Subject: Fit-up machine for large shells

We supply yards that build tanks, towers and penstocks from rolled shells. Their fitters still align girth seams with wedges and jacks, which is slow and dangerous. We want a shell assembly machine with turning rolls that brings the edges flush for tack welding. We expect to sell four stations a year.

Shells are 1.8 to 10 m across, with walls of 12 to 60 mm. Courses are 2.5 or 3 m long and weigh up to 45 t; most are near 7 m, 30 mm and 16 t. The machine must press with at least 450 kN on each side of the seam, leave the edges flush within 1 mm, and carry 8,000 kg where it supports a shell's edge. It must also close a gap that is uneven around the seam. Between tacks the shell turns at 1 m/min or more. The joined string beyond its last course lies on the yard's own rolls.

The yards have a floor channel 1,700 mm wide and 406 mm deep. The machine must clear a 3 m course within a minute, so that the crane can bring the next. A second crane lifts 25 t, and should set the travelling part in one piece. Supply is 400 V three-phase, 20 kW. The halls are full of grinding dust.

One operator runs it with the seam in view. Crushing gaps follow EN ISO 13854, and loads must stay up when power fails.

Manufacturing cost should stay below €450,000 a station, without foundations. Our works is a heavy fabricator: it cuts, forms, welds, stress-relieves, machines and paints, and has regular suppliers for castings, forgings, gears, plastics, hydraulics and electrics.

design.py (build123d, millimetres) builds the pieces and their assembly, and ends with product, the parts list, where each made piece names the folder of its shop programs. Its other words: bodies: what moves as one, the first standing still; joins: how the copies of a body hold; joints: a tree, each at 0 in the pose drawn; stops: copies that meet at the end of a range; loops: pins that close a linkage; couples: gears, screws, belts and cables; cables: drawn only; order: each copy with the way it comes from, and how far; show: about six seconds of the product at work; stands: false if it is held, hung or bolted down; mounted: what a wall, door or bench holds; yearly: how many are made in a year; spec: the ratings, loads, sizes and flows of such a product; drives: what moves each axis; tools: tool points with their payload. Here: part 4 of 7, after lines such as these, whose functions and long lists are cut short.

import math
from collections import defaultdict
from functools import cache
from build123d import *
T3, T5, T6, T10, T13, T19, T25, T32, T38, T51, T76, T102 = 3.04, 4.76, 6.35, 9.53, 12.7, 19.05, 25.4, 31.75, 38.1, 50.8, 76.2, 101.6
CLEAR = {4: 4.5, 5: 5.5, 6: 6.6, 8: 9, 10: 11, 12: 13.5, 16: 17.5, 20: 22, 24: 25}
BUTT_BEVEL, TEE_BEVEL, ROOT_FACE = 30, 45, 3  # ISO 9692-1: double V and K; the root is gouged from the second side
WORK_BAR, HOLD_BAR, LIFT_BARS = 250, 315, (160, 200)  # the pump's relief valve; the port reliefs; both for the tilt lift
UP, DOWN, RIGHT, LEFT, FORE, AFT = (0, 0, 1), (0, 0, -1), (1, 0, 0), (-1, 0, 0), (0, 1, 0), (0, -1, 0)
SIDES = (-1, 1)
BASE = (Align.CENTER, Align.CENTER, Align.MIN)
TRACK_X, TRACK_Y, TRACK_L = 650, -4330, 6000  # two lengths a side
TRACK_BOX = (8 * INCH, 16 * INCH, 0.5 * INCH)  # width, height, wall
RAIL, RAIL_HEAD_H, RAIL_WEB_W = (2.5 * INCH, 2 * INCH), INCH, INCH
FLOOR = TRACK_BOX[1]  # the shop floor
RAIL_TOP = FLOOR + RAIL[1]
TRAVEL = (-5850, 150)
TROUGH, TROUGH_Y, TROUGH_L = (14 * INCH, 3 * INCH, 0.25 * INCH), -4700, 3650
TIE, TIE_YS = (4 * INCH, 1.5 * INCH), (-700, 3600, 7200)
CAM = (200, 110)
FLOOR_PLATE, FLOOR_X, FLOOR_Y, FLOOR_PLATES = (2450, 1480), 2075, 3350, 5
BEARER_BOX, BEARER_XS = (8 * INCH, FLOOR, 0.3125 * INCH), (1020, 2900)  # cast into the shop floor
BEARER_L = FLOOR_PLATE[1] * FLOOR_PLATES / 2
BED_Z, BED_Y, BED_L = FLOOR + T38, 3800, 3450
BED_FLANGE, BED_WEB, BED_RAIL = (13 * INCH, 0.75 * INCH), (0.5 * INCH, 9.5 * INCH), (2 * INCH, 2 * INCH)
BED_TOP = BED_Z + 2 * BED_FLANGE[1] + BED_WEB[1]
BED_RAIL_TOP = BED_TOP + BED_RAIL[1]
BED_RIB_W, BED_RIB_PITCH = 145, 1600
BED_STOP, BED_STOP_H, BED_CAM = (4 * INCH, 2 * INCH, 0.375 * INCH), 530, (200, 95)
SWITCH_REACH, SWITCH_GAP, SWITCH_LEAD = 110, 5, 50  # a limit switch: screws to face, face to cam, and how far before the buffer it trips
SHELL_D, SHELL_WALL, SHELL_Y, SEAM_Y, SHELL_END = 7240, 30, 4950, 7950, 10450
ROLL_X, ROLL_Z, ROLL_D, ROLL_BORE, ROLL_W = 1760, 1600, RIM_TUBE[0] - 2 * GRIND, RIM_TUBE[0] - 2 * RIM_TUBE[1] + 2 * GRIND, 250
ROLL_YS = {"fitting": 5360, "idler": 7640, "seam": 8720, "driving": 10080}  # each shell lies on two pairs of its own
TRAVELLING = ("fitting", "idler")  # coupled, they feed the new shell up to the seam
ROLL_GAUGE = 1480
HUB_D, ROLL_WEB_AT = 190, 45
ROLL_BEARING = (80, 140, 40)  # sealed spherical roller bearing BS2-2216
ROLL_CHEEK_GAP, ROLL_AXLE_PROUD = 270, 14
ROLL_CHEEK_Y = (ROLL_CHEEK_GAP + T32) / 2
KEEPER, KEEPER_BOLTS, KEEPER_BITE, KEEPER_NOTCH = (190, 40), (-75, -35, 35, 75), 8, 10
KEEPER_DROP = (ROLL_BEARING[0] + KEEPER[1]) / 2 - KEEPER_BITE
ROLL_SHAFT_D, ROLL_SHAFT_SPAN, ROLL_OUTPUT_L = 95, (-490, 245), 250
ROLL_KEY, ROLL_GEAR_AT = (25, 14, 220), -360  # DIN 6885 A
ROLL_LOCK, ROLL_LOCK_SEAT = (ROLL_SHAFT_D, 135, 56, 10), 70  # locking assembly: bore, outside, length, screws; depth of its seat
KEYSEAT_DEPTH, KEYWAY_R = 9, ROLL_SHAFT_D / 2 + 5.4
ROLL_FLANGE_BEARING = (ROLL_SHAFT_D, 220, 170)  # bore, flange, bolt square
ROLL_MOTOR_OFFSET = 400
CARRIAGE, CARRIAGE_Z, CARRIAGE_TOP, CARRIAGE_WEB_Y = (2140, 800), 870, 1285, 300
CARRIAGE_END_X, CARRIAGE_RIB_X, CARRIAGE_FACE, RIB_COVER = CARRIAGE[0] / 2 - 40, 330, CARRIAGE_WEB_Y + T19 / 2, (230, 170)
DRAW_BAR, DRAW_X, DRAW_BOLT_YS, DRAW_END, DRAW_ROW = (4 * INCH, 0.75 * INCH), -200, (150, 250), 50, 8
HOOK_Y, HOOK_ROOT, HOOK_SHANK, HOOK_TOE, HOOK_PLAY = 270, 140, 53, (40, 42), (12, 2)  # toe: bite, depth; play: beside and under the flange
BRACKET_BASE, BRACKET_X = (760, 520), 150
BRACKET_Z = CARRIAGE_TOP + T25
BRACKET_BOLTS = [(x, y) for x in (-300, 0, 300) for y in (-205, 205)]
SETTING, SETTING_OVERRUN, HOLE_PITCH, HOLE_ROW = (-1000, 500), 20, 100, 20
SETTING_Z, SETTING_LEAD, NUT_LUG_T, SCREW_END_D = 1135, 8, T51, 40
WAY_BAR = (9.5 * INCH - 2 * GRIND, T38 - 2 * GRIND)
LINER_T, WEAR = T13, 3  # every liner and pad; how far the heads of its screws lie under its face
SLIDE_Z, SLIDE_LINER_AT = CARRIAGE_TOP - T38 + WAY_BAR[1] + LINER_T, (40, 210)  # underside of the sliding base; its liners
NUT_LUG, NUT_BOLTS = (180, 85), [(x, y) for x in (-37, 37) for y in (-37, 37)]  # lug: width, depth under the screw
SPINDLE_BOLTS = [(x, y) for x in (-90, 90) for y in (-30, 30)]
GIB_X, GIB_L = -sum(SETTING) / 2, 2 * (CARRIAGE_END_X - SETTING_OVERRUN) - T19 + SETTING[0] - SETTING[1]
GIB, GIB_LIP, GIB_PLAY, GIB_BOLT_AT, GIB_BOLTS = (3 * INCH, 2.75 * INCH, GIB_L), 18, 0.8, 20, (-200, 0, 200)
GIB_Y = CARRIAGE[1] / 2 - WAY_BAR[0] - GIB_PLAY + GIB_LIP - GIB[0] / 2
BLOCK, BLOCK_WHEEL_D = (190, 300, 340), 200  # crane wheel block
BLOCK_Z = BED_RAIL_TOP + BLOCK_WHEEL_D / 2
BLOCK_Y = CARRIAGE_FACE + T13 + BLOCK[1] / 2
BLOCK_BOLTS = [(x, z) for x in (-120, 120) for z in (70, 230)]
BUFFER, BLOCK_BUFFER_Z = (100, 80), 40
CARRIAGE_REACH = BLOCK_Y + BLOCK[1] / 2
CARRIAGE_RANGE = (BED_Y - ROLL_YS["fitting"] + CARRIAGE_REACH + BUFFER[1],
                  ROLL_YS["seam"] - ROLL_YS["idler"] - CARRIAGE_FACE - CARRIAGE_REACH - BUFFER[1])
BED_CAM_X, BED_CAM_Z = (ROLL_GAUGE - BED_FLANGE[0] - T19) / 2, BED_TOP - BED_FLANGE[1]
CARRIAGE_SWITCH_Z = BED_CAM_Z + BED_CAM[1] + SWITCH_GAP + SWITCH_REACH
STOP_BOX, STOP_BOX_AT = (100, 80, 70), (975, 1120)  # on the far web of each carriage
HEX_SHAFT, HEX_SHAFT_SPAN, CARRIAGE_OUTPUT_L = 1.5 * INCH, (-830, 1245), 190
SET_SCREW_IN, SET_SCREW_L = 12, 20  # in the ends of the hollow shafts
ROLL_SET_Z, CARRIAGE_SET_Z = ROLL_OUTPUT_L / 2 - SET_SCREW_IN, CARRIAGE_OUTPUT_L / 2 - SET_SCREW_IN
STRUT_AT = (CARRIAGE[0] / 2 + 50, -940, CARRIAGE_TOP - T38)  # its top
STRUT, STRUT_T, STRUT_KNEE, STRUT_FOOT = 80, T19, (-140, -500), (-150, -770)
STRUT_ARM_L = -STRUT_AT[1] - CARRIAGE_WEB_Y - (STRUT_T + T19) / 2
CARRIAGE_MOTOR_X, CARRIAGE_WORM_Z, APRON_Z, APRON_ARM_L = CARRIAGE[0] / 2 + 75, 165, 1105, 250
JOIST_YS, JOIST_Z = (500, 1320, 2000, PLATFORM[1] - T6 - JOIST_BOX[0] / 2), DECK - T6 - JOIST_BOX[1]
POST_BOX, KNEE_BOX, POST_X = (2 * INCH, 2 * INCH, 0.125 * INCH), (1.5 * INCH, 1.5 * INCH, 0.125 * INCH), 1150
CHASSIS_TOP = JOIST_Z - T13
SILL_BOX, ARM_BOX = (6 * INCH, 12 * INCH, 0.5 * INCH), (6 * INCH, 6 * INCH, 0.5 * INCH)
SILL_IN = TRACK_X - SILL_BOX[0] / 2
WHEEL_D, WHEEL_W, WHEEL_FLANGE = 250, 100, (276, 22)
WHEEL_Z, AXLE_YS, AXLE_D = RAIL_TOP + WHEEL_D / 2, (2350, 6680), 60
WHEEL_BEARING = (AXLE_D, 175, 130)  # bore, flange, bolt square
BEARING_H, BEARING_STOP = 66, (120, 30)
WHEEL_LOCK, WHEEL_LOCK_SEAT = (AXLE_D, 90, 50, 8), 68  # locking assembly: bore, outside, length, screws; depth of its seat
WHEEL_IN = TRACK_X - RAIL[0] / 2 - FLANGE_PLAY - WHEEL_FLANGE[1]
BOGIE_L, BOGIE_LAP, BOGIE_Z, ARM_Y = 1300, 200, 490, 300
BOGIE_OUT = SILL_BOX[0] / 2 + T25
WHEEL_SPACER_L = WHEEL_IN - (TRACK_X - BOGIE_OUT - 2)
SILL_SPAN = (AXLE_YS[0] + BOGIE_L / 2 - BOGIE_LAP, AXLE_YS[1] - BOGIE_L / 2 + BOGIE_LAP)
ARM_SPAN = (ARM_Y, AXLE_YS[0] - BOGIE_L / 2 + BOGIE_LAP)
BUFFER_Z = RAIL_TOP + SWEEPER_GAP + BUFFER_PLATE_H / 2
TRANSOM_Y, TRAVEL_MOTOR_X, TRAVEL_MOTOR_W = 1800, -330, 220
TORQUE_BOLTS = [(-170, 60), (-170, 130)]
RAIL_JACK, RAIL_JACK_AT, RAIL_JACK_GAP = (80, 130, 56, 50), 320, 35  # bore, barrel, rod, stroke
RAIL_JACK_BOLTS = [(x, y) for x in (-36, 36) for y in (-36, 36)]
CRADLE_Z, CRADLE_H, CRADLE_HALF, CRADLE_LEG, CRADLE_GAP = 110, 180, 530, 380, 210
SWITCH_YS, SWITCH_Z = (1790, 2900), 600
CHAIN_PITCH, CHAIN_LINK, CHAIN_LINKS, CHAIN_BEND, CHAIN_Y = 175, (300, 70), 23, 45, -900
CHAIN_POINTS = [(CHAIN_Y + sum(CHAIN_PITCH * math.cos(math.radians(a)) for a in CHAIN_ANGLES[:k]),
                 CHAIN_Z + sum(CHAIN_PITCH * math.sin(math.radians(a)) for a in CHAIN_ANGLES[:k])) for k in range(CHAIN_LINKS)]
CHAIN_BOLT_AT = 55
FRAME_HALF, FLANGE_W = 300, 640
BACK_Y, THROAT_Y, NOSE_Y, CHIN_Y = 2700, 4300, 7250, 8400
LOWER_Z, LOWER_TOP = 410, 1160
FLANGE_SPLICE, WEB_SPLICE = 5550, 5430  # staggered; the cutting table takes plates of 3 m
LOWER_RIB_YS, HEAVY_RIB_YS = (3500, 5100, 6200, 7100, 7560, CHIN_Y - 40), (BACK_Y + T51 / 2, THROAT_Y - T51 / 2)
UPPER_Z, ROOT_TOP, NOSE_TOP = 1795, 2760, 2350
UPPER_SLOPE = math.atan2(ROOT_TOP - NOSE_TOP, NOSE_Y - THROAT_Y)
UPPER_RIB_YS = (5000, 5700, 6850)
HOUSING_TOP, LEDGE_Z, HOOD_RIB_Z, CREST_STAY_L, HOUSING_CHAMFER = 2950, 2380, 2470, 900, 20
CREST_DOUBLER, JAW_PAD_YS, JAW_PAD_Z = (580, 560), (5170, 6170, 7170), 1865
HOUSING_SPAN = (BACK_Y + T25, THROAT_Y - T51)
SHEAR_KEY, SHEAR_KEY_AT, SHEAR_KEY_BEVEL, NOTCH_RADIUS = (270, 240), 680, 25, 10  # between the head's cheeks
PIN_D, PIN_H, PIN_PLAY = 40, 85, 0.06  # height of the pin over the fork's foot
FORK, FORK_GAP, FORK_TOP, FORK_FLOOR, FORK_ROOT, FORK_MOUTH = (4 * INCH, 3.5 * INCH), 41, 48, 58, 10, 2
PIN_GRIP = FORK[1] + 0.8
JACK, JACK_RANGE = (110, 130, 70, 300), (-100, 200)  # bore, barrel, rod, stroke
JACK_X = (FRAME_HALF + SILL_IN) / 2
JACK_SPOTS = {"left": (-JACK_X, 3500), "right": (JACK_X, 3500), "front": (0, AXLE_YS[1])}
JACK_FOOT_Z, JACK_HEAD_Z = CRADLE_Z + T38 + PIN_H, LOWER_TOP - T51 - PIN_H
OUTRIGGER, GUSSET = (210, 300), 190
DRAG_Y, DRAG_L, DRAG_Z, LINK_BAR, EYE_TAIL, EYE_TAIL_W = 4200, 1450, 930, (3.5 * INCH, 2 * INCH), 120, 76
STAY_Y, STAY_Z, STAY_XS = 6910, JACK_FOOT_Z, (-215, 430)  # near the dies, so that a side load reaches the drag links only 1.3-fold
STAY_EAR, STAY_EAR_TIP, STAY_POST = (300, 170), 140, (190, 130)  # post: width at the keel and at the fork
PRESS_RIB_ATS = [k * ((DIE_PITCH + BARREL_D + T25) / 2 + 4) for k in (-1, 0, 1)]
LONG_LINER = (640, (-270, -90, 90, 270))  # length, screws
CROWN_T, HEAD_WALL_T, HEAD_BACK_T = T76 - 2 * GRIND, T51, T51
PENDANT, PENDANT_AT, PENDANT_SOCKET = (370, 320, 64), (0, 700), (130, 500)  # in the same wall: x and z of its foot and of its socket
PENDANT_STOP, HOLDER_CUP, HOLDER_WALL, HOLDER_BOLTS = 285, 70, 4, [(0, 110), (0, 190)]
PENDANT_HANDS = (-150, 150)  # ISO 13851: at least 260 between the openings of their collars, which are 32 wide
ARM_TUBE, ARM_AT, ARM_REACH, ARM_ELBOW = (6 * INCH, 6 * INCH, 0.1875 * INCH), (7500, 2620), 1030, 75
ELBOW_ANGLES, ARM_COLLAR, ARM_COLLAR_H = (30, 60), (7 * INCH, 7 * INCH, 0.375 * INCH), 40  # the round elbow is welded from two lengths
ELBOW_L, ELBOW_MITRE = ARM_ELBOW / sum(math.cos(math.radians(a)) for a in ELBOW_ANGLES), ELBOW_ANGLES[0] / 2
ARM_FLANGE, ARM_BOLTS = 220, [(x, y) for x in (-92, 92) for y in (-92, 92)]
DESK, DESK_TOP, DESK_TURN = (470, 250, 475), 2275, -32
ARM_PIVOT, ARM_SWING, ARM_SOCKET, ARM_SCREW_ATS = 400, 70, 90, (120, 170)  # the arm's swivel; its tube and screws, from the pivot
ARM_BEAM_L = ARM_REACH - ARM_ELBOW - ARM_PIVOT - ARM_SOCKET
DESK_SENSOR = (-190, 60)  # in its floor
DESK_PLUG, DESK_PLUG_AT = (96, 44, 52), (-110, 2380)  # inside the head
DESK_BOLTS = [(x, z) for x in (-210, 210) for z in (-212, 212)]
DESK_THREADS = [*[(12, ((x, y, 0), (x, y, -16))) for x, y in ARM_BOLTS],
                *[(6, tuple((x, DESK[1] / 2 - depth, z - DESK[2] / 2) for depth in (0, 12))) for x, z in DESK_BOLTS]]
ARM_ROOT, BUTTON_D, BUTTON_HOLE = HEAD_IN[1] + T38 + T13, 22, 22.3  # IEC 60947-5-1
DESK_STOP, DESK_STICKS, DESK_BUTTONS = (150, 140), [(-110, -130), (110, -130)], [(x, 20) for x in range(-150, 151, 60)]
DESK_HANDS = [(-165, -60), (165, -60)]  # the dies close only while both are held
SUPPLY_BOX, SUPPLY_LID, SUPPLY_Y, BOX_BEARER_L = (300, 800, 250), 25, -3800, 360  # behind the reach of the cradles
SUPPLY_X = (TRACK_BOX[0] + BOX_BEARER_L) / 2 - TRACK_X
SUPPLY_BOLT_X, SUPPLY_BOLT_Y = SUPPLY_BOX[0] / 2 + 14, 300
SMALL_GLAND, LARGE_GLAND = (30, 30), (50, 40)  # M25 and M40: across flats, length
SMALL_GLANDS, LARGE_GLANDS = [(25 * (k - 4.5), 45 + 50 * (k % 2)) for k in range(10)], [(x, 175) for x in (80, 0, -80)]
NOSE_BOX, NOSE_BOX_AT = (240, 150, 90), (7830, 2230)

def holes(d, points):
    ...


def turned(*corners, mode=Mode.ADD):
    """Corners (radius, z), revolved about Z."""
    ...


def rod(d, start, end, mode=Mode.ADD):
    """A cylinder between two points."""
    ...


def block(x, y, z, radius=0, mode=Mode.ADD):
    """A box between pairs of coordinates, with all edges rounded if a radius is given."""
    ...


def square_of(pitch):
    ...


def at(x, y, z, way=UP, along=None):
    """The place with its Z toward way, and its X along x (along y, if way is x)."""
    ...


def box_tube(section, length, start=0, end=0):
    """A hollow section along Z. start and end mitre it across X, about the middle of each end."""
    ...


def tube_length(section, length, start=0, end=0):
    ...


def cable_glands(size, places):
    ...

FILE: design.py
def make_supply_box():
    """The fixed end of the machine's cables. Each has a gland of its own in the front wall; the mains come in at the rear."""
    x, y, height = SUPPLY_BOX[0] / 2, SUPPLY_BOX[1] / 2, SUPPLY_BOX[2]
    with BuildPart() as part:
        block((-x, x), (-y, y), (0, height - SUPPLY_LID - 2), 4)
        block((5 - x, x - 5), (5 - y, y - 5), (5, height - 5))
        block((-x, x), (-y, y), (height - SUPPLY_LID, height), 4)
        with GridLocations(0, 2 * SUPPLY_BOLT_Y, 1, 2):
            Box(2 * SUPPLY_BOLT_X + 24, 40, 4, align=BASE)
        with GridLocations(2 * SUPPLY_BOLT_X, 2 * SUPPLY_BOLT_Y, 2, 2):
            Hole(CLEAR[8] / 2)
        cable_glands(SMALL_GLAND, [at(a, y, b, FORE) for a, b in SMALL_GLANDS])
        cable_glands(LARGE_GLAND, [at(a, y, b, FORE) for a, b in LARGE_GLANDS] + [at(0, -y, height / 2, AFT)])
    return part.part


# ================================================================ operator's desk
def make_arm_flange():
    with BuildPart() as part:
        with BuildSketch():
            RectangleRounded(ARM_FLANGE, ARM_FLANGE, 15)
        extrude(amount=T13 / 2, both=True)
        Hole(40)
        holes(CLEAR[12], ARM_BOLTS)
    return part.part


def make_swivel_bracket():
    """The fixed half of the arm's swivel, about its pivot Z; the flange is toward -X."""
    half, back = ARM_TUBE[0] / 2, ARM_ROOT - ARM_PIVOT
    with BuildPart() as part:
        Cylinder(half, 2 * half)
        block((back, 0), (-half, half), (-half, half))
        block((back - T13, back), (-ARM_FLANGE / 2, ARM_FLANGE / 2), (-ARM_FLANGE / 2, ARM_FLANGE / 2))
        block((-half - 2, half), (-half, half), (-50, 50), mode=Mode.SUBTRACT)
        Hole(30)
        holes(80, [at(0, 0, 0, RIGHT)])
        holes(CLEAR[12], [at(back, y, z, RIGHT) for y, z in ARM_BOLTS])
    return part.part


def swivel_threads():
    half = ARM_TUBE[0] / 2 - ARM_TUBE[2] - 0.2
    return [((x, side * half, 0), (x, side * (half - 20), 0)) for x in ARM_SCREW_ATS for side in SIDES]


def make_swivel_knuckle():
    """The moving half; its spigot goes into the arm's tube, and the cable passes through it."""
    half, spigot = ARM_TUBE[0] / 2, ARM_TUBE[0] / 2 - ARM_TUBE[2] - 0.2
    with BuildPart() as part:
        Cylinder(half - 6, 99.8)
        Cylinder(29.95, 2 * half)
        block((0, ARM_SOCKET), (-50, 50), (-49.9, 49.9))
        block((ARM_SOCKET - 10, ARM_SOCKET), (-half, half), (-half, half))
        block((ARM_SOCKET - 8, ARM_SCREW_ATS[1] + 25), (-spigot, spigot), (-spigot, spigot), 6)
        block((-half, 20), (-half, half), (-20, 20), mode=Mode.SUBTRACT)
        rod(60, (0, 0, 0), (ARM_SCREW_ATS[1] + 25, 0, 0), Mode.SUBTRACT)
        for start, end in swivel_threads():
            rod(10, start, end, Mode.SUBTRACT)
    return part.part


def make_arm_beam():
    with BuildPart() as part:
        box_tube(ARM_TUBE, ARM_BEAM_L, 0, -ELBOW_MITRE)
        holes(CLEAR[10], [at(0, 0, z - ARM_SOCKET - ARM_BEAM_L / 2, FORE) for z in ARM_SCREW_ATS])
    return part.part


def make_arm_elbow():
    return tube_length(ARM_TUBE, ELBOW_L, ELBOW_MITRE, -ELBOW_MITRE)


def make_arm_drop():
    return tube_length(ARM_TUBE, ARM_AT[1] - ARM_ELBOW - DESK_TOP - T13, ELBOW_MITRE)


def make_arm_collar():
    return tube_length(ARM_COLLAR, ARM_COLLAR_H)


def make_desk_housing():
    """It hangs by its top at z = 0, and is open toward +Y."""
    width, depth, height = DESK
    with BuildPart() as part:
        block((-width / 2, width / 2), (-depth / 2, depth / 2), (-height, 0), 14)
        block((4 - width / 2, width / 2 - 4), (4 - depth / 2, depth / 2 - 12), (4 - height, -16), 10, Mode.SUBTRACT)
        block((40 - width / 2, width / 2 - 40), (0, depth / 2), (40 - height, -40), mode=Mode.SUBTRACT)
        rod(80, (0, 0, -20), (0, 0, 0), Mode.SUBTRACT)
        rod(BUTTON_HOLE, (*DESK_SENSOR, -height), (*DESK_SENSOR, 4 - height), Mode.SUBTRACT)
        for d, (start, end) in DESK_THREADS:
            rod(d, start, end, Mode.SUBTRACT)
    return part.part


def make_desk_panel():
    with BuildPart() as part:
        with BuildSketch():
            RectangleRounded(DESK[0] - 28, DESK[2] - 28, 8)
        extrude(amount=T3 / 2, both=True)
        holes(CLEAR[6], DESK_BOLTS)
        holes(BUTTON_HOLE, [DESK_STOP, *DESK_STICKS, *DESK_BUTTONS, *DESK_HANDS])
    return part.part


def panel_device(*head):
    """A 22 mm device; head is its outline above the panel."""
    with BuildPart() as part:
        turned((0, -45), (10, -45), (10, -20), (BUTTON_D / 2, -20), (BUTTON_D / 2, 0), (15, 0), (15, 6), *head)
    return part.part


def make_panel_nut():
    with BuildPart() as part:
        with BuildSketch():
            RegularPolygon(13.5, 6, major_radius=False)
        extrude(amount=-7)
        Hole(BUTTON_D / 2)
    return part.part


def make_push_button():
    return panel_device((11, 6), (11, 12), (0, 12))


def make_hand_button():
    """Its collar keeps an elbow off."""
    return panel_device((20, 6), (20, 24), (16, 24), (16, 14), (0, 14))


def make_stop_button():
    return panel_device((10, 6), (10, 22), (20, 22), (20, 30), (13, 36), (0, 36))


def make_joystick():
    return panel_device((5, 25), (5, 55), (13, 62), (13, 85), (0, 90))


def make_gap_sensor():
    """Looks down from the desk at the shell."""
    return panel_device((0, 6))


def make_pilot_lamp():
    return panel_device((13, 6), (13, 14), (8, 19), (0, 19))


def make_door_lock():
    return panel_device((12, 10), (5, 10), (5, 4), (0, 4))


def box_bolts(size):
    return [(side * (size[0] / 2 + 12), 0) for side in SIDES]


def button_box(size):
    """A terminal box with a stop button in its lid."""
    width, height, depth = size
    with BuildPart() as part:
        block((-width / 2, width / 2), (-height / 2, height / 2), (0, depth), 5)
        block((-width / 2 - 24, width / 2 + 24), (-20, 20), (0, 4))
        holes(CLEAR[6], box_bolts(size))
        rod(BUTTON_D, (0, 0, depth - 50), (0, 0, depth), Mode.SUBTRACT)
    return part.part


def make_nose_box():
    """Terminals for the head's sensors, and the tacker's emergency stop."""
    return button_box(NOSE_BOX)


def make_stop_box():
    return button_box(STOP_BOX)


def make_desk_socket():
    length, width, height = DESK_PLUG
    with BuildPart() as part:
        block((-length / 2, length / 2), (-width / 2, width / 2), (0, height), 4)
        block((-length / 2 - 22, length / 2 + 22), (-15, 15), (0, 4))
        holes(CLEAR[6], box_bolts(DESK_PLUG))
        block((8 - length / 2, length / 2 - 8), (8 - width / 2, width / 2 - 8), (height - 10, height), mode=Mode.SUBTRACT)
    return part.part


def make_desk_plug():
    """It passes through the cheek's hole when the arm comes off; a blanking plug then bridges the desk's stop button."""
    length, width, height = DESK_PLUG
    with BuildPart() as part:
        block((-length / 2, length / 2), (-width / 2, width / 2), (height, 2 * height), 4)
        block((8.1 - length / 2, length / 2 - 8.1), (8.1 - width / 2, width / 2 - 8.1), (height - 10, height))
    return part.part


def make_pendant():
    """It stands on y = 0, and works every axis through a selector and two rows of keys."""
    width, height, depth = PENDANT
    with BuildPart() as part:
        block((-width / 2, width / 2), (0, height), (0, depth), 8)
        with Locations((0, height / 2, depth)), GridLocations(36, 34, 2, 5):
            Cylinder(11, 5, align=BASE)
        rod(BUTTON_D, (0, PENDANT_STOP, depth - 50), (0, PENDANT_STOP, depth), Mode.SUBTRACT)
        for x in PENDANT_HANDS:
            rod(40, (x, height / 2, depth), (x, height / 2, depth + 18))
            rod(32, (x, height / 2, depth + 8), (x, height / 2, depth + 18), Mode.SUBTRACT)
    return part.part


def make_pendant_holder():
    """A cup on a back plate, with a slot for the lead."""
    half, front, wall = PENDANT[0] / 2 + 0.5, PENDANT[2] + 12, HOLDER_WALL
    with BuildPart() as part:
        block((-half - wall, half + wall), (-wall, HOLDER_CUP), (0, front + wall))
        block((-20, 20), (0, HOLDER_BOLTS[1][1] + 20), (0, wall))
        block((-half, half), (0, HOLDER_CUP), (front - PENDANT[2] - 1, front), mode=Mode.SUBTRACT)
        block((-12, 12), (-wall, HOLDER_CUP), (front - PENDANT[2] / 2 - 12, front + wall), mode=Mode.SUBTRACT)
        holes(CLEAR[6], HOLDER_BOLTS)
    return part.part


def make_pendant_socket():
    """A round connector, with the pendant's plug in it."""
    return panel_device((13, 6), (13, 45), (9, 60), (0, 60))


# ================================================================ where each copy lies, what it moves with, and when it is fitted
PLACES, BODIES, JOINS = defaultdict(list), defaultdict(list, ground=[]), []
HANDS = {-1: "left", 1: "right"}


def copy_of(piece, place, body):
    PLACES[piece].append(place)
    BODIES[body].append(f"{piece}-{len(PLACES[piece])}")
    return BODIES[body][-1]


def join(these, those, how="weld"):
    JOINS.extend([a, b, how] for a in these for b in those)


def hand(side, place, own="Z"):
    """A place on the right, or its mirror on the left for a piece that is symmetric along its own X, Y or Z."""
    if side > 0:
        return place
    plane = Plane(place)
    origin, x, z = (Vector(-v.X, v.Y, v.Z) for v in (plane.origin, plane.x_dir, plane.z_dir))
    return Plane(origin, x_dir=-x if own == "X" else x, z_dir=-z if own == "Z" else z).location


def axis_of(place):
    return tuple(round(v, 5) + 0.0 for v in Plane(place).z_dir)


def on(place, points, z=0):
    return [place * Pos(x, y, z) for x, y in points]


class Group:
    """Pieces that are put together aside, in this order. way is where each comes from."""

    def __init__(self, name, body):
        self.name, self.body, self.steps = name, body, []

    def step(self, copies, way, travel):
        self.steps.append({"put": copies, "from": list(way), "travel": travel} if self.steps else {"put": copies})
        return list(copies)

    def by_way_of(self, move):
        """The last step comes round a corner."""
        last = self.steps[-1]
        last["path"] = [list(Vector(last.pop("from")) * last.pop("travel")), list(move)]

    def put(self, piece, places, way=UP, travel=500, to=(), how="weld", body=None):
        copies = [copy_of(piece, place, body or self.body) for place in (places if isinstance(places, list) else [places])]
        join(copies, to, how)
        return self.step(copies, way, travel)

    def unit(self, way, travel, *parts):
        """The parts of a bought unit, each as (piece, place, body)."""
        return self.step([copy_of(*part) for part in parts], way, travel)

    def screws(self, d, length, places, body=None, room=2):
        """room: how far the tips stand off before they are put in."""
        return self.put(f"Screw M{d}x{length}", places, axis_of(places[0]), length + room, body=body)

    def take(self, group, way=UP, travel=1000, path=None):
        self.steps.append({"group": group.name, "steps": group.steps})
        self.steps.append({"put": ["@" + group.name], **({"path": path} if path else {"from": list(way), "travel": travel})})

    def fork(self, centre, head_way, foot_way, to):
        """Welded on where foot_way points; its pin will come from head_way."""
        way = -Vector(foot_way)
        return self.put("Fork", at(*centre, tuple(way), tuple(Vector(head_way).cross(way))), tuple(way), 150, to)

    def pin(self, centre, head_way, body, travel=105):
        place = at(*(Vector(centre) + Vector(head_way) * (FORK[1] / 2)), tuple(-Vector(head_way)))
        pin = self.put("Fork pin", place, head_way, travel, body=body)
        self.put("Circlip", place * Pos(0, 0, PIN_GRIP + 0.05), axis_of(place), 10, pin, "snap", body)

    def bearing(self, size, place, bolt, length, pitch, axle, body):
        """A flange bearing: slid on its axle and bolted, and its collar then drawn tight."""
        insert = self.unit(axis_of(place), 90, (f"{size} bearing housing", place, self.body), (f"{size} bearing insert", place, body))[1:]
        join(insert, axle, "clamp")
        self.screws(bolt, length, on(place, square_of(pitch), 22), room=50)
        return insert

    def sunk_screws(self, piece, places):
        """Each place lies on the face, and the head under what may wear off it."""
        self.put(piece, [place * Pos(0, 0, -WEAR) for place in places], axis_of(places[0]), 45)


station = Group("station", "ground")
JOINTS, LOOPS, COUPLES, DRIVES, STOPS = [], [], [], [], []


def joint(name, kind, carrier, body, point, axis, span=None, **words):
    JOINTS.append({"name": name, "type": kind, "on": carrier, "moves": body, "at": list(point), "axis": list(axis),
                   **({"range": list(span)} if span else {}), **words})


def drive(name, by, rated, peak, speed, brake=True):
    DRIVES.append({"joint": name, "by": list(by), "rated": round(rated, 1), "peak": round(peak, 1), "speed": speed, "brake": brake})


def ram_drive(name, by, bore, speed, bars=(WORK_BAR, HOLD_BAR)):
    """A cylinder at working pressure; its peak is what it holds until the port relief opens."""
    drive(name, by, *[bar / 10 * math.pi * bore**2 / 4 for bar in bars], speed)


def rolling(name, slide, wheel, rail):
    COUPLES.append({"follows": name, "drive": slide, "between": [wheel, rail], "friction": True})


# ---------------------------------------------------------------- track, floor plates and roll beds
ties = station.put("Track tie", [at(0, y, TIE[1] / 2, RIGHT) for y in TIE_YS])
anchored = ties + station.put("Chain trough", at(0, TROUGH_Y + TROUGH_L / 2, 0, AFT))
track_rails, track_stops, bed_rails, bed_stops = {}, {}, {}, {}
for side in SIDES:
    beams, track_rails[side] = [], []
    for k in range(2):
        y = TRACK_Y + (k + 0.5) * TRACK_L
        beams += station.put("Track beam", at(side * TRACK_X, y, FLOOR / 2, AFT),
                             to=beams + [t for t, ty in zip(ties, TIE_YS) if abs(ty - y) < TRACK_L / 2])
        web = station.put("Rail web", at(side * TRACK_X, y, (FLOOR + RAIL_TOP - RAIL_HEAD_H) / 2, AFT), to=beams[k:])
        track_rails[side] += station.put("Track rail", at(side * TRACK_X, y, RAIL_TOP - RAIL_HEAD_H / 2, AFT), to=web)
    ends = [AXLE_YS[k] + TRAVEL[k] + way * (BOGIE_L / 2 + T38 + BUFFER[1] + T51 / 2) for k, way in enumerate(SIDES)]
    track_stops[side] = [station.put("Track stop", at(side * TRACK_X, y, FLOOR, AFT), to=[beam])[0] for y, beam in zip(ends, beams)]
    if side < 0:
        anchored += station.put("Box bearer", [at(SUPPLY_X, SUPPLY_Y + way * SUPPLY_BOLT_Y, TIE[1] / 2, RIGHT) for way in SIDES], to=beams[:1])
        for k, way in enumerate(SIDES):
            y = SWITCH_YS[k] + TRAVEL[k] + way * (CAM[0] / 2 - SWITCH_LEAD)
            station.put("Switch cam", at(-TRACK_X - (TRACK_BOX[0] + T38) / 2, y, SWITCH_Z - SWITCH_REACH - SWITCH_GAP - CAM[1], RIGHT), LEFT, 80,
                        beams[k:k + 1])
    bearers = []
    for k in range(2):
        bearers.append(station.put("Floor bearer", [at(side * x, FLOOR_Y + (k + 0.5) * BEARER_L, FLOOR / 2, AFT) for x in BEARER_XS]))
    anchored += beams + bearers[0] + bearers[1]
    plates = [station.put("Floor plate", at(side * FLOOR_X, FLOOR_Y + (k + 0.5) * FLOOR_PLATE[1], FLOOR + T38 / 2), to=bearers[k > 2])[0]
              for k in range(FLOOR_PLATES)]
    for outward in SIDES:
        x, bed_rails[side, outward] = side * (ROLL_X + outward * ROLL_GAUGE / 2), []
        for k in range(2):
            y, bed = BED_Y + (k + 0.5) * BED_L, Group(f"{HANDS[side]} bed {outward + k + 2}", "ground")
            foot = bed.put("Bed flange", at(x, y, BED_Z + BED_FLANGE[1] / 2, AFT))
            web = bed.put("Bed web", at(x, y, (BED_Z + BED_TOP) / 2, AFT), to=foot)
            top = bed.put("Bed flange", at(x, y, BED_TOP - BED_FLANGE[1] / 2, AFT), to=web)
            bed.put("Bed rib", [hand(side, at(abs(x) + BED_WEB[0] / 2, y + n * BED_RIB_PITCH, (BED_Z + BED_TOP) / 2, AFT)) for n in (-1, 0, 1)],
                    (side, 0, 0), 200, web)
            bed_rails[side, outward] += bed.put("Bed rail", at(x, y, BED_TOP + BED_RAIL[1] / 2, AFT), to=top)
            if outward > 0:
                cam_y = ROLL_YS[TRAVELLING[k]] + CARRIAGE_RANGE[k] + SIDES[k] * (CARRIAGE_WEB_Y + T19 + BED_CAM[0] / 2 - SWITCH_LEAD)
                bed.put("Bed cam", at(side * (ROLL_X + BED_CAM_X), cam_y, BED_CAM_Z + BED_CAM[1] / 2, RIGHT), to=top)
            station.take(bed)
            join(foot, plates[2 * k:2 * k + 3])
            if outward > 0 and k == 0:
                bed_stops[side] = station.put("Bed stop", at(x, BED_Y, BED_Z + BED_STOP_H / 2, UP, LEFT), AFT, 200, top + plates[:1])


# ---------------------------------------------------------------- roll carriages
CARRIAGE_WEBS, CARRIAGE_BUFFERS = {}, {}


def build_roller(name, place, hub_piece):
    roller = Group(name, name)
    hub = roller.put(hub_piece, place)
    webs = [roller.put("Roller web", place * Pos(0, 0, way * ROLL_WEB_AT), (0, way * axis_of(place)[1], 0), 200, hub)[0] for way in SIDES]
    return roller, hub, roller.put("Roller rim", place, FORE, 300, webs)

def build_bracket(side, kind, body):
    """Base, cheeks and roller of one stand."""
    name, y = f"{HANDS[side]} {kind}", ROLL_YS[kind]
    here = lambda x, dy, z, way=UP, own="Z", along=None: hand(side, at(ROLL_X + x, y + dy, z, way, along), own)
    bracket = Group(f"{name} bracket", body)
    sole = SLIDE_Z if kind == "fitting" else CARRIAGE_TOP
    base = bracket.put("Slide base" if kind == "fitting" else "Stand base", here(BRACKET_X, 0, sole + T25 / 2))
    cheeks = bracket.put({"fitting": "Short cheek", "driving": "Drive cheek"}.get(kind, "Long cheek"),
                         [here(0, way * ROLL_CHEEK_Y, ROLL_Z, AFT) for way in SIDES], to=base)
    bracket.put("Cheek tie", here(330, 0, sole + T25 + 50, RIGHT), to=base + cheeks)
    face, axis = ROLL_CHEEK_Y + T32 / 2, here(0, 0, ROLL_Z, FORE, "Y")
    joint(f"{name} roller", "hinge", body, f"{name} roller", axis.position, FORE)
    if kind == "fitting":
        lug = bracket.put("Nut lug", here(BRACKET_X, 0, SETTING_Z, RIGHT), DOWN, to=base)
        bracket.put("Gusset", [here(BRACKET_X + NUT_LUG_T / 2, way * (NUT_LUG[0] - T19) / 2, sole, FORE) for way in SIDES], DOWN, to=base + lug)
        x, spots = BRACKET_X + SLIDE_LINER_AT[0], [way * SLIDE_LINER_AT[1] for way in SIDES]
        places = [here(x, dy, sole, DOWN, "X", FORE) for dy in spots]
        bracket.put("Long liner", [place * Pos(0, 0, LINER_T / 2) for place in places], DOWN, 50)
        bracket.sunk_screws("Liner screw", [place * Pos(0, step, LINER_T) for place in places for step in LONG_LINER[1]])
        bracket.put("Grease nipple", [here(x, dy, sole + T25, UP, "Y") for dy in spots], UP, 10)
    if kind == "driving":
        gear_y = ROLL_GEAR_AT
        bracket.put("Torque post", here(ROLL_MOTOR_OFFSET, gear_y + 100 + T25 / 2, (BRACKET_Z + ROLL_Z + 50) / 2, AFT), to=base)
        roller, hub, _ = build_roller(f"{name} roller", axis, "Drive hub")
        bracket.take(roller)
        axle = bracket.put("Roller shaft", axis, AFT, 500, body=roller.body)
        for way in SIDES:
            bracket.put("Roller lock", here(0, way * (ROLL_W / 2 - ROLL_LOCK_SEAT), ROLL_Z, (0, way, 0), "Y"), (0, way, 0), 450, hub + axle, "clamp",
                        roller.body)
            bracket.bearing("Shaft", here(0, way * face, ROLL_Z, (0, way, 0), "Y"), 20, 50, ROLL_FLANGE_BEARING[2], axle, roller.body)
        bracket.put("Roller key", here(ROLL_SHAFT_D / 2 - KEYSEAT_DEPTH, gear_y, ROLL_Z, RIGHT, "Y"), (side, 0, 0), 30, body=roller.body)
        place = here(0, gear_y, ROLL_Z, AFT, "Y")
        motor = bracket.unit(AFT, 250, ("Roll gearmotor", place, body), ("Roll gear output", place, roller.body))
        bracket.screws(10, SET_SCREW_L, [place * at(-ROLL_SHAFT_D / 2 - SET_SCREW_L, 0, ROLL_SET_Z, LEFT)], roller.body)
        bracket.screws(20, 55, [here(ROLL_MOTOR_OFFSET + x, gear_y + 100 + T25, ROLL_Z, FORE, "Y") for x in (-45, 45)])
        drive(f"{name} roller", motor, 10000, 15000, 5.2)
        return bracket
    roller, hub, _ = build_roller(f"{name} roller", axis, "Idler hub")
    for way in SIDES:
        place = here(0, way * (ROLL_W - ROLL_BEARING[2]) / 2, ROLL_Z, FORE)
        join(roller.unit((0, way, 0), 60, ("Roller bearing outer", place, roller.body), ("Roller bearing inner", place, body))[:1], hub, "press")
    roller.put("Roller spacer", [here(0, way * (ROLL_W + ROLL_CHEEK_GAP) / 4, ROLL_Z, FORE) for way in SIDES], UP, 300, body=body)
    bracket.take(roller)
    bracket.put("Roller axle", here(0, -face, ROLL_Z, AFT, "X"), AFT, 380)
    keeper = here(0, -face - T10 / 2, ROLL_Z - KEEPER_DROP, AFT, "X")
    bracket.put("Keeper", keeper, DOWN, 40)
    bracket.screws(8, 25, on(keeper, [(x, 0) for x in KEEPER_BOLTS], T10 / 2))
    return bracket


def build_carriage(side, kind):
    """The fitting carriage has a drive and a powered bracket, and tows the idler; the others stand clamped to their rails.

    Each is run on from the far end of the beds, so that its hooks go under the flange.
    """
    name, y, fitting, travels = f"{HANDS[side]} {kind}", ROLL_YS[kind], kind == "fitting", kind in TRAVELLING
    here = lambda x, dy, z, way=UP, own="Z", along=None: hand(side, at(ROLL_X + x, y + dy, z, way, along), own)
    body, foot, outward = f"{HANDS[side]} carriage" if travels else "ground", CARRIAGE_Z + T19, (side, 0, 0)
    carriage, run_on = Group(f"{name} carriage", body), [[0, BED_Y + 2 * BED_L + CARRIAGE_FACE - y, 0], [0, 0, 1500]]
    floor = carriage.put("Carriage floor", here(0, 0, CARRIAGE_Z + T19 / 2))
    carriage.put("Carriage hook", [here(-(ROLL_GAUGE + BED_FLANGE[0]) / 2, way * HOOK_Y, CARRIAGE_Z, AFT) for way in SIDES], DOWN, to=floor)
    rib_xs = (-CARRIAGE_END_X, CARRIAGE_END_X) if fitting else (-CARRIAGE_END_X, CARRIAGE_END_X, -CARRIAGE_RIB_X)
    ribs = carriage.put("Carriage rib", [here(x, 0, foot, RIGHT) for x in rib_xs], to=floor)
    webs = carriage.put("Carriage web", [here(0, way * CARRIAGE_WEB_Y, foot, AFT) for way in SIDES], to=floor + ribs[:2])
    CARRIAGE_WEBS[side, kind], front, worm_z = webs, -CARRIAGE_FACE, BLOCK_Z + CARRIAGE_WORM_Z
    if fitting:
        top, _ = [carriage.put("Slide top", here(0, way * (CARRIAGE[1] - WAY_BAR[0]) / 2, CARRIAGE_TOP - T38 + WAY_BAR[1] / 2, RIGHT),
                               to=[web] + ribs[:2]) for way, web in zip(SIDES, webs)]
        arms = carriage.put("Apron arm", [here(x, front - APRON_ARM_L / 2, APRON_Z, RIGHT) for x in (-500, 500)], AFT, to=webs[:1])
        carriage.put("Apron", here(0, front - APRON_ARM_L, APRON_Z, RIGHT, "Z", UP), AFT, to=arms)
        arm = carriage.put("Strut arm", here(STRUT_AT[0] - STRUT, STRUT_AT[1] + (STRUT_T + STRUT_ARM_L) / 2, STRUT_AT[2] - KNEE_BOX[1] / 2, AFT), AFT,
                           to=top)
        carriage.put("Cable strut", here(*STRUT_AT, AFT), AFT, to=arm)
        carriage.put("Motor bracket", here(CARRIAGE_MOTOR_X, front + T19 - T13 / 2, worm_z + 30, AFT), outward, to=webs[:1])
    else:
        carriage.put("Stand top", here(0, 0, CARRIAGE_TOP - T38 / 2), to=webs)
        place = here(CARRIAGE_END_X + (T19 + T6) / 2, 0, SETTING_Z, RIGHT, "Y")
        carriage.put("Rib cover", place, outward, 60)
        carriage.screws(16, 25, on(place, SPINDLE_BOLTS, T6 / 2))
    if not travels:
        carriage.put("Rail clamp", [here(way * ROLL_GAUGE / 2, 0, CARRIAGE_Z, AFT) for way in SIDES], DOWN, to=floor)
    for k, (end, way) in enumerate((end, way) for end in SIDES for way in SIDES):
        rail = bed_rails[side, way][y + end * BLOCK_Y > BED_Y + BED_L]
        if kind == "seam":
            join(carriage.put("Stand foot", here(way * ROLL_GAUGE / 2, end * HOOK_Y, (CARRIAGE_Z + BED_RAIL_TOP) / 2), DOWN, to=floor), [rail], "rests")
            continue
        place, driven = here(way * ROLL_GAUGE / 2, end * BLOCK_Y, BLOCK_Z, UP, "X", (end, 0, 0)), fitting and end < 0
        hub, turns = at(*place.position, RIGHT), f"{body} axle" if driven else f"{name} wheel {k + 1}" if travels else body
        _, wheel = carriage.unit((0, end, 0), 100, ("Wheel block", place, body), ("Block wheel" if way > 0 else "Wide block wheel", hub, turns))
        carriage.screws(16, 40, [place * at(x, 8 - BLOCK[1] / 2, z, FORE) for x, z in BLOCK_BOLTS])
        if not travels:
            join([wheel], [rail], "rests")
        elif not driven or way > 0:
            joint(turns, "hinge", body, turns, hub.position, RIGHT)
            rolling(turns, body, wheel, rail)
    if travels:
        end = SIDES[TRAVELLING.index(kind)]
        place = here(BED_CAM_X, -end * front, CARRIAGE_SWITCH_Z, (0, end, 0), "X", (-end, 0, 0))
        carriage.put("Limit switch", place, (0, end, 0), 50)
        carriage.screws(5, 20, on(place, [(-15, 0), (15, 0)], 8))
        spots = [here(way * ROLL_GAUGE / 2, end * CARRIAGE_REACH, BLOCK_Z + BLOCK_BUFFER_Z, (0, end, 0), "X") for way in ((1, -1) if end > 0 else (1,))]
        CARRIAGE_BUFFERS[side, end] = carriage.put("Buffer", spots, (0, end, 0), 30)[0]
    place = here(STOP_BOX_AT[0], -front, STOP_BOX_AT[1], FORE, "Y", UP)
    carriage.put("Stop box", place, FORE, 100)
    carriage.screws(6, 16, on(place, box_bolts(STOP_BOX), 4))
    carriage.put("Stop button", place * Pos(0, 0, STOP_BOX[2]), FORE, 60)
    bracket = build_bracket(side, kind, f"{HANDS[side]} bracket" if fitting else body)
    carriage.take(bracket)
    if not fitting:
        carriage.screws(20, 55, on(here(BRACKET_X, 0, BRACKET_Z, UP, "Y"), BRACKET_BOLTS))
        station.take(carriage, path=run_on)
        if travels:
            bar_z, middle = CARRIAGE_Z - DRAW_BAR[1], (ROLL_YS["fitting"] - y) / 2
            station.put("Draw bar", here(DRAW_X, middle, bar_z + DRAW_BAR[1] / 2, FORE, "X"), DOWN, 100, body=body)
            station.by_way_of((0, BED_Y - y, 0))
            station.screws(16, 35, [here(DRAW_X, middle + way * (middle + dy), bar_z, DOWN, "Y") for way in SIDES for dy in DRAW_BOLT_YS], body)
        else:
            station.screws(16, 50, [here(way * ROLL_GAUGE / 2 + BED_RAIL[0] / 2 + 50, 0, BED_TOP + 28, RIGHT, "Y") for way in SIDES])
        return
    axle, place = f"{HANDS[side]} carriage axle", here(CARRIAGE_MOTOR_X, -BLOCK_Y, BLOCK_Z, RIGHT)
    carriage.put("Hex shaft", here(0, -BLOCK_Y, BLOCK_Z, RIGHT, "Y"), outward, 2100, body=axle)
    motor = carriage.unit(outward, 200, ("Carriage gearmotor", place, body), ("Carriage gear output", place, axle))
    carriage.screws(8, SET_SCREW_L, [here(CARRIAGE_MOTOR_X + CARRIAGE_SET_Z, -BLOCK_Y, BLOCK_Z + HEX_SHAFT / 2 + SET_SCREW_L, UP, "Y")], axle)
    carriage.screws(12, 30, [here(CARRIAGE_MOTOR_X + x, front + T19, worm_z, FORE, "Y") for x in (-45, 45)])
    joint(body, "slide", "ground", body, here(0, 0, BED_RAIL_TOP).position, FORE, CARRIAGE_RANGE)
    drive(body, motor, 5500, 8500, 30)
    for way in SIDES:
        carriage.put("Gib", here(GIB_X, way * GIB_Y, SLIDE_Z - GIB[1] / 2, (way, 0, 0), "Z", (0, -way, 0)), DOWN, 450, body=bracket.body)
        carriage.screws(16, 90, [here(GIB_X + x, way * (GIB_Y - GIB_BOLT_AT), SLIDE_Z - GIB[1], DOWN, "Y") for x in GIB_BOLTS], bracket.body)
    place, nut = here(CARRIAGE_END_X + T19 / 2, 0, SETTING_Z, RIGHT, "Y", AFT), here(BRACKET_X + NUT_LUG_T / 2, 0, SETTING_Z, RIGHT, "Y")
    screw = f"{HANDS[side]} lead screw"
    parts = carriage.unit(outward, 2200, ("Setting gearbox", place, body), ("Lead screw", place, screw), ("Lead nut", nut, bracket.body))
    carriage.screws(16, 40, on(place, SPINDLE_BOLTS, 20))
    carriage.screws(10, 40, on(nut, NUT_BOLTS, 18), bracket.body)
    far_end = here(-CARRIAGE_END_X - T19 / 2, 0, SETTING_Z, LEFT, "Y")
    carriage.put("Screw bearing", far_end, (-side, 0, 0), 60)
    carriage.screws(16, 40, on(far_end, SPINDLE_BOLTS, 20))
    # The geared limit switch stops the screw at each end of SETTING; the gibs meet the ribs only after the overrun.
    joint(f"{HANDS[side]} setting", "slide", body, bracket.body, here(BRACKET_X, 0, CARRIAGE_TOP).position, outward,
          [limit + way * SETTING_OVERRUN for limit, way in zip(SETTING, SIDES)])
    joint(screw, "hinge", body, screw, place.position, outward)
    COUPLES.append({"follows": screw, "drive": f"{HANDS[side]} setting", "ratio": -360 / SETTING_LEAD, "between": parts[1:], "unit": True})
    drive(f"{HANDS[side]} setting", parts[:2], 100000, 150000, 2)
    station.take(carriage, path=run_on)


# ---------------------------------------------------------------- chassis
chassis = Group("chassis", "chassis")
sills, inner_cheeks, buffer_spots = {}, {}, []
for side in SIDES:
    beam, x = Group(f"{HANDS[side]} side beam", "chassis"), side * TRACK_X
    sills[side] = beam.put("Sill", at(x, sum(SILL_SPAN) / 2, CHASSIS_TOP - SILL_BOX[1] / 2, AFT))
    for k, y in enumerate(AXLE_YS):
        cheeks = beam.put("Bogie cheek", [at(x + way * side * (BOGIE_OUT - T25 / 2), y, WHEEL_Z, RIGHT) for way in SIDES], to=sills[side])
        inner_cheeks[side, k] = cheeks[:1]
        top = beam.put(("Rear bogie top", "Front bogie top")[k], at(x, y, CHASSIS_TOP - T25 / 2), to=cheeks)
        beam.put("Buffer plate", at(x, y + SIDES[k] * (BOGIE_L + T38) / 2, BUFFER_Z, AFT), (0, SIDES[k], 0), to=cheeks)
        buffer_spots.append(at(x, y + SIDES[k] * (BOGIE_L / 2 + T38), BUFFER_Z, (0, SIDES[k], 0)))
        for way, wall in zip((-side, side), cheeks):
            beam.put("Bearing stop", at(x + way * (BOGIE_OUT + T19 / 2), y, WHEEL_Z + (WHEEL_BEARING[1] + BEARING_STOP[1]) / 2, RIGHT), (way, 0, 0), 50,
                     [wall])
        if k == 0:
            arm = beam.put("Platform arm", at(x, sum(ARM_SPAN) / 2, CHASSIS_TOP - ARM_BOX[1] / 2, AFT), to=cheeks)
            for joist_y in JOIST_YS:
                beam.put("Platform pad", at(x, joist_y, CHASSIS_TOP + T13 / 2), to=arm if joist_y < ARM_SPAN[1] else top)
    post_y = DRAG_Y + DRAG_L + PIN_H + T76 / 2
    post = beam.put("Drag post", hand(side, at(SILL_IN, post_y, CHASSIS_TOP, FORE, LEFT)), (-side, 0, 0), to=sills[side])
    beam.put("Gusset", hand(side, at(SILL_IN, post_y + T76 / 2, CHASSIS_TOP - 50, UP, FORE)), to=sills[side] + post)
    beam.fork((side * JACK_X, DRAG_Y + DRAG_L, DRAG_Z), (side, 0, 0), FORE, post)
    chassis.take(beam)
transom = chassis.put("Transom", at(0, TRANSOM_Y, CHASSIS_TOP - ARM_BOX[1] / 2, RIGHT), to=inner_cheeks[-1, 0] + inner_cheeks[1, 0])
torque_x = TRAVEL_MOTOR_X + (TRAVEL_MOTOR_W + T19) / 2
chassis.put("Torque arm", at(torque_x, AXLE_YS[0], WHEEL_Z, RIGHT), FORE, to=transom)
chain_x = (CHAIN_LINK[0] + T6) / 2
chassis.put("Chain hanger", [at(side * chain_x, CHAIN_POINTS[-1][0] + CHAIN_BOLT_AT, CHAIN_POINTS[-1][1], RIGHT) for side in SIDES], DOWN, to=transom)
for piece, jacks, walls in (("Rear cradle", ("left", "right"), sills[-1] + sills[1]),
                            ("Front cradle", ("front",), inner_cheeks[-1, 1] + inner_cheeks[1, 1])):
    y, hanger = JACK_SPOTS[jacks[0]][1], Group(piece.lower(), "chassis")
    floor = hanger.put("Cradle floor", at(0, y, CRADLE_Z + T38 / 2))
    for name in jacks:
        hanger.fork((*JACK_SPOTS[name], JACK_FOOT_Z), LEFT if name == "right" else RIGHT, DOWN, floor)
    plates = hanger.put(piece, [at(0, y + way * (CRADLE_GAP + T25) / 2, 0, AFT) for way in SIDES], DOWN, 800, floor)
    join(plates, walls)
    if piece == "Front cradle":
        ear = hanger.put("Stay ear", at(CRADLE_HALF - 30 - STAY_EAR[0] / 2, y + (CRADLE_GAP + STAY_EAR[1]) / 2 + T25, CRADLE_Z + T38 / 2), FORE,
                         to=plates[1:])
        hanger.fork((STAY_XS[1], STAY_Y, STAY_Z), FORE, DOWN, ear)
    chassis.take(hanger, DOWN)

bearing_at = lambda side, way, y: at(side * TRACK_X + way * BOGIE_OUT, y, WHEEL_Z, (way, 0, 0))


def hang_wheel(side, y, body):
    """A wheel with its spacer and inner bearing, ready for the axle to slide through them."""
    inward = (-side, 0, 0)
    wheel = chassis.put("Wheel", at(side * (WHEEL_IN + WHEEL_W), y, WHEEL_Z, inward), DOWN, body=body)
    chassis.put("Wheel spacer", at(side * (WHEEL_IN - WHEEL_SPACER_L / 2), y, WHEEL_Z, inward), inward, 70, body=body)
    chassis.by_way_of((0, 0, 400))
    return wheel, chassis.bearing("Wheel", bearing_at(side, -side, y), 16, 45, WHEEL_BEARING[2], [], body)


def lock_wheel(side, y, body, axle, wheel, insert):
    """The locking assembly goes in and is tightened through the outer cheek, before the outer bearing covers it."""
    outward = (side, 0, 0)
    join(insert, axle, "clamp")
    chassis.put("Wheel lock", at(side * (WHEEL_IN + WHEEL_W - WHEEL_LOCK_SEAT), y, WHEEL_Z, outward), outward, 200, wheel + axle, "clamp", body)
    chassis.bearing("Wheel", bearing_at(side, side, y), 16, 45, WHEEL_BEARING[2], axle, body)


driven_wheels = {side: hang_wheel(side, AXLE_YS[0], "drive axle") for side in SIDES}
place = at(TRAVEL_MOTOR_X, AXLE_YS[0], WHEEL_Z, RIGHT)
travel_motor = chassis.unit(DOWN, 500, ("Travel gearmotor", place, "chassis"), ("Travel gear output", place, "drive axle"))
chassis.screws(16, 45, on(place, TORQUE_BOLTS, TRAVEL_MOTOR_W / 2 + T19))
axle = chassis.put("Drive axle", at(0, AXLE_YS[0], WHEEL_Z, RIGHT), RIGHT, 1700, travel_motor[1:], "clamp", "drive axle")
joint("travel", "slide", "ground", "chassis", (0, AXLE_YS[0], RAIL_TOP), FORE, TRAVEL)
joint("drive axle", "hinge", "chassis", "drive axle", (0, AXLE_YS[0], WHEEL_Z), RIGHT)
rolling("drive axle", "travel", driven_wheels[-1][0][0], track_rails[-1][1])
drive("travel", travel_motor, 20000, 30000, 130)
for side in SIDES:
    lock_wheel(side, AXLE_YS[0], "drive axle", axle, *driven_wheels[side])
    name = f"{HANDS[side]} front wheel"
    wheel, insert = hang_wheel(side, AXLE_YS[1], name)
    stub = chassis.put("Stub axle", at(side * TRACK_X, AXLE_YS[1], WHEEL_Z, RIGHT), (side, 0, 0), 400, body=name)
    lock_wheel(side, AXLE_YS[1], name, stub, wheel, insert)
    joint(name, "hinge", "chassis", name, (side * TRACK_X, AXLE_YS[1], WHEEL_Z), RIGHT)
    rolling(name, "travel", wheel[0], track_rails[side][1])
    for k, way in enumerate(SIDES):
        name, place = f"{HANDS[side]} rail jack {k + 1}", at(side * TRACK_X, AXLE_YS[1] + way * RAIL_JACK_AT, CHASSIS_TOP - T25, DOWN)
        ram_drive(name, chassis.unit(DOWN, 400, ("Rail jack barrel", place, "chassis"), ("Rail jack rod", place, name)), RAIL_JACK[0], 10)
        chassis.screws(12, 45, on(at(*place.position), RAIL_JACK_BOLTS, T25))
        joint(name, "slide", "chassis", name, place.position, DOWN, (0, RAIL_JACK[3]))
buffers = [chassis.put("Buffer", place, axis_of(place), 30)[0] for place in buffer_spots]
STOPS += [{"joint": "travel", "at": TRAVEL[k], "between": [buffers[k], track_stops[-1][k]]} for k in range(2)]
places = [at(-TRACK_X - BOGIE_OUT, y, SWITCH_Z, LEFT, AFT) for y in SWITCH_YS]
chassis.put("Limit switch", places, LEFT, 50)
chassis.screws(5, 20, [spot for place in places for spot in on(place, [(-15, 0), (15, 0)], 8)])
# The jacks have their whole stroke when they move together; the controller keeps left and right within 40, front and rear within 100.
# While the dies close, the frame floats: the front jack's valve stays open, and its reducing and float plates keep it between 75 and 90 bar,
# about the 81 that bear its 77 kN. The nose then gives way to 6 kN on either die, far less than lifts a shell or the front wheels.
for name, (x, y) in JACK_SPOTS.items():
    foot, head = (x, y, JACK_FOOT_Z), (x, y, JACK_HEAD_Z)
    parts = chassis.unit(UP, 700, ("Jack barrel", at(*foot, UP, FORE), f"{name} jack barrel"), ("Jack rod", at(*head, UP, FORE), f"{name} jack rod"),
                         ("Jack ball", at(*foot, RIGHT), "chassis"), ("Jack ball", at(*head, RIGHT), "C-frame"))
    chassis.pin(foot, LEFT if x > 0 else RIGHT, "chassis", 160)
    joint(f"{name} jack foot", "ball", "chassis", f"{name} jack barrel", foot, UP)
    joint(f"{name} jack", "slide", f"{name} jack barrel", f"{name} jack rod", head, UP, JACK_RANGE)
    ram_drive(f"{name} jack", parts[:2], JACK[0], 8)
    if x:
        LOOPS.append({"between": [f"{name} jack rod", "C-frame"], "at": list(head), "type": "ball"})
    else:
        joint("front jack head", "ball", "front jack rod", "C-frame", head, UP)

# ---------------------------------------------------------------- C-frame
# Each box is built outward from its tension flange, so that the seams which carry the opening moment are welded from both sides.
# The lower jaw lies upside down for this, and the keel, which is in compression, closes it. The frame is then stress relieved.
frame, outer = Group("C-frame", "C-frame"), FRAME_HALF - T25 / 2
table = frame.put("Rear table", at(0, BACK_Y, LOWER_TOP - T51 / 2, UP, FORE))
front_table = frame.put("Front table", at(0, FLANGE_SPLICE, LOWER_TOP - T51 / 2, UP, FORE), FORE, to=table)
frame.fork((*JACK_SPOTS["front"], JACK_HEAD_Z), RIGHT, UP, front_table)
ribs = [frame.put("Heavy diaphragm", [at(0, y, LOWER_Z + T51, AFT) for y in HEAVY_RIB_YS], DOWN, 100, table),
        frame.put("Press rib", [at(0, SEAM_Y + y, LOWER_TOP - T51, AFT) for y in PRESS_RIB_ATS], DOWN, 100, front_table)]
for k, flange in enumerate((table, front_table)):
    ribs[k] += frame.put("Lower diaphragm", [at(0, y, LOWER_Z + T51, AFT) for y in LOWER_RIB_YS if (y > FLANGE_SPLICE) == k], DOWN, 100, flange)
webs = [[], []]
for side in SIDES:
    strip, x = Group(f"{HANDS[side]} lower web", "C-frame"), side * (FRAME_HALF - T32 / 2)
    webs[0] += strip.put("Rear lower web", at(x, BACK_Y, LOWER_Z + T51, RIGHT))
    webs[1] += strip.put("Front lower web", at(x, WEB_SPLICE, LOWER_Z + T51, RIGHT), FORE, to=webs[0][-1:])
    frame.take(strip, (side, 0, 0), 200)
join(webs[0], table + ribs[0])
join(webs[1], table + front_table + ribs[1])
strip = Group("keel", "C-frame")
rear_keel = strip.put("Rear keel", at(0, BACK_Y, LOWER_Z + T51 / 2, UP, FORE))
front_keel = strip.put("Front keel", at(0, FLANGE_SPLICE, LOWER_Z + T51 / 2, UP, FORE), FORE, to=rear_keel)
frame.take(strip, DOWN, 200)
join(rear_keel, webs[0] + webs[1])
join(front_keel, webs[1])
throat = frame.put("Throat plate", at(0, THROAT_Y - T51 / 2, LOWER_TOP, AFT), to=table)
walls, hoods = [], []
for side, piece in zip(SIDES, ("Left housing side", "Right housing side")):
    strip = Group(f"{HANDS[side]} knee panel", "C-frame")  # welded flat, from both sides, and tested before it goes on the frame
    walls += strip.put(piece, at(side * outer, HOUSING_SPAN[0], LOWER_TOP, RIGHT))
    hoods += strip.put("Hood side", at(side * outer, HOUSING_SPAN[0], LEDGE_Z, RIGHT), to=walls[-1:])
    frame.take(strip, (side, 0, 0), 500)
join(walls, table + throat)
join(hoods, throat)
frame.put("Housing diaphragm", at(0, HOUSING_SPAN[0], UPPER_Z + T38 / 2), AFT, 1600, walls + throat)
frame.put("Hood diaphragm", at(0, HOUSING_SPAN[0], HOOD_RIB_Z), AFT, 1600, hoods + throat)
frame.put("Crest stay", at(0, HOUSING_SPAN[1] - CREST_STAY_L / 2, ROOT_TOP - T38 / 2), to=hoods + throat)
back = frame.put("Housing back", at(0, BACK_Y + T25 / 2, LOWER_TOP, AFT), AFT, to=walls + hoods + table)
frame.put("Housing roof", at(0, (BACK_Y + 30 + THROAT_Y) / 2, HOUSING_TOP - T38 / 2), to=hoods + throat)
sole = frame.put("Jaw sole", at(0, (THROAT_Y + NOSE_Y) / 2, UPPER_Z + T38 / 2, UP, FORE), FORE, to=throat)
ribs = [frame.put(piece, at(0, y, UPPER_Z + T38, AFT), to=sole)[0]
        for piece, y in zip(("Root diaphragm", "Middle diaphragm", "Nose diaphragm"), UPPER_RIB_YS)]
jaw_webs = frame.put("Jaw web", [at(side * outer, THROAT_Y, UPPER_Z + T38, RIGHT) for side in SIDES], UP, 1200, sole + ribs + throat)
nose = frame.put("Nose plate", at(0, NOSE_Y + T76 / 2, UPPER_Z, AFT), FORE, to=sole + jaw_webs)
crest_up, crest_along = (0, math.sin(UPPER_SLOPE), math.cos(UPPER_SLOPE)), (0, math.cos(UPPER_SLOPE), -math.sin(UPPER_SLOPE))
crest_root = at(0, (THROAT_Y + NOSE_Y) / 2, (ROOT_TOP + NOSE_TOP) / 2 - (T38 - ROOT_FACE / 2) / math.cos(UPPER_SLOPE), crest_up, crest_along)
crest = frame.put("Jaw crest", crest_root * Pos(0, 0, (T38 - ROOT_FACE) / 2), to=jaw_webs + throat + nose)
frame.put("Nose rib", [at(side * outer, NOSE_Y, NOSE_TOP, RIGHT) for side in SIDES], to=crest + nose)
frame.put("Shear key", at(0, NOSE_Y + T76 + HEAD_BACK_T / 2, UPPER_Z + SHEAR_KEY_AT, AFT), FORE, to=nose)
frame.put("Crest doubler", at(0, THROAT_Y, ROOT_TOP, crest_up, crest_along) * Pos(CREST_DOUBLER[0] / 2, 0, T19 / 2), to=crest)
places = [at(-FRAME_HALF - T13 / 2, y, JAW_PAD_Z, LEFT) for y in JAW_PAD_YS]  # for the clips of the tacker's welding lead
frame.put("Nut pad", places, LEFT, 50, jaw_webs[:1])
frame.screws(10, 12, [place * Pos(0, 0, T13 / 2) for place in places])
for side, wall, web in zip(SIDES, walls, webs[0]):
    outward, y = (side, 0, 0), JACK_SPOTS[HANDS[side]][1]
    rigger = frame.put("Outrigger", at(side * (FLANGE_W + OUTRIGGER[0]) / 2, y, LOWER_TOP - T51 / 2), outward, to=table)
    frame.put("Gusset", [hand(side, at(FRAME_HALF, y + way * 110, LOWER_TOP, AFT)) for way in SIDES], outward, to=rigger + [wall])
    frame.fork((side * JACK_X, y, JACK_HEAD_Z), outward, UP, rigger)
    y = DRAG_Y - PIN_H - T51
    rigger = frame.put("Outrigger", at(side * (FRAME_HALF + OUTRIGGER[0] / 2), y + T51 / 2, DRAG_Z, AFT), outward, to=[web])
    frame.put("Gusset", [hand(side, at(FRAME_HALF, y, DRAG_Z + way * 100, UP, AFT)) for way in SIDES], outward, to=rigger + [web])
    frame.fork((side * JACK_X, DRAG_Y, DRAG_Z), outward, AFT, rigger)
frame.fork((STAY_XS[0], STAY_Y, STAY_Z), FORE, UP, frame.put("Stay post", at(STAY_XS[0], STAY_Y, LOWER_Z, AFT), DOWN, to=front_keel))


def build_link(name, piece, fixed, moving, pin_way):
    """A bar with a ball at each end, pinned to the chassis."""
    link = Group(name, name)
    middle = (Vector(fixed) + Vector(moving)) / 2
    outward = [(Vector(centre) - middle).normalized() for centre in (fixed, moving)]
    bar = link.put(piece, at(*middle, tuple(outward[0]), UP))
    eyes = [link.put("Link eye", at(*centre, pin_way, way.cross(Vector(pin_way))), tuple(way), 50, bar)
            for centre, way in zip((fixed, moving), outward)]
    for centre, body, eye in zip((fixed, moving), ("chassis", "C-frame"), eyes):
        join(link.unit(pin_way, 50, ("Link bearing ring", at(*centre, pin_way), name), ("Link bearing ball", at(*centre, pin_way), body))[:1], eye,
             "press")
    chassis.take(link, UP, 150)
    chassis.pin(fixed, pin_way, "chassis")
    joint(name, "ball", "chassis", name, fixed, tuple((Vector(moving) - Vector(fixed)).normalized()))
    LOOPS.append({"between": [name, "C-frame"], "at": list(moving), "type": "ball"})


build_link("side stay", "Side stay", (STAY_XS[1], STAY_Y, STAY_Z), (STAY_XS[0], STAY_Y, STAY_Z), FORE)
chassis.take(frame, UP, 900)
chassis.pin((STAY_XS[0], STAY_Y, STAY_Z), FORE, "C-frame")
for x, y in JACK_SPOTS.values():
    chassis.pin((x, y, JACK_HEAD_Z), LEFT if x < 0 else RIGHT, "C-frame")
for side in SIDES:
    build_link(f"{HANDS[side]} drag link", "Drag link", (side * JACK_X, DRAG_Y + DRAG_L, DRAG_Z), (side * JACK_X, DRAG_Y, DRAG_Z), (side, 0, 0))
    chassis.pin((side * JACK_X, DRAG_Y, DRAG_Z), (side, 0, 0), "C-frame")
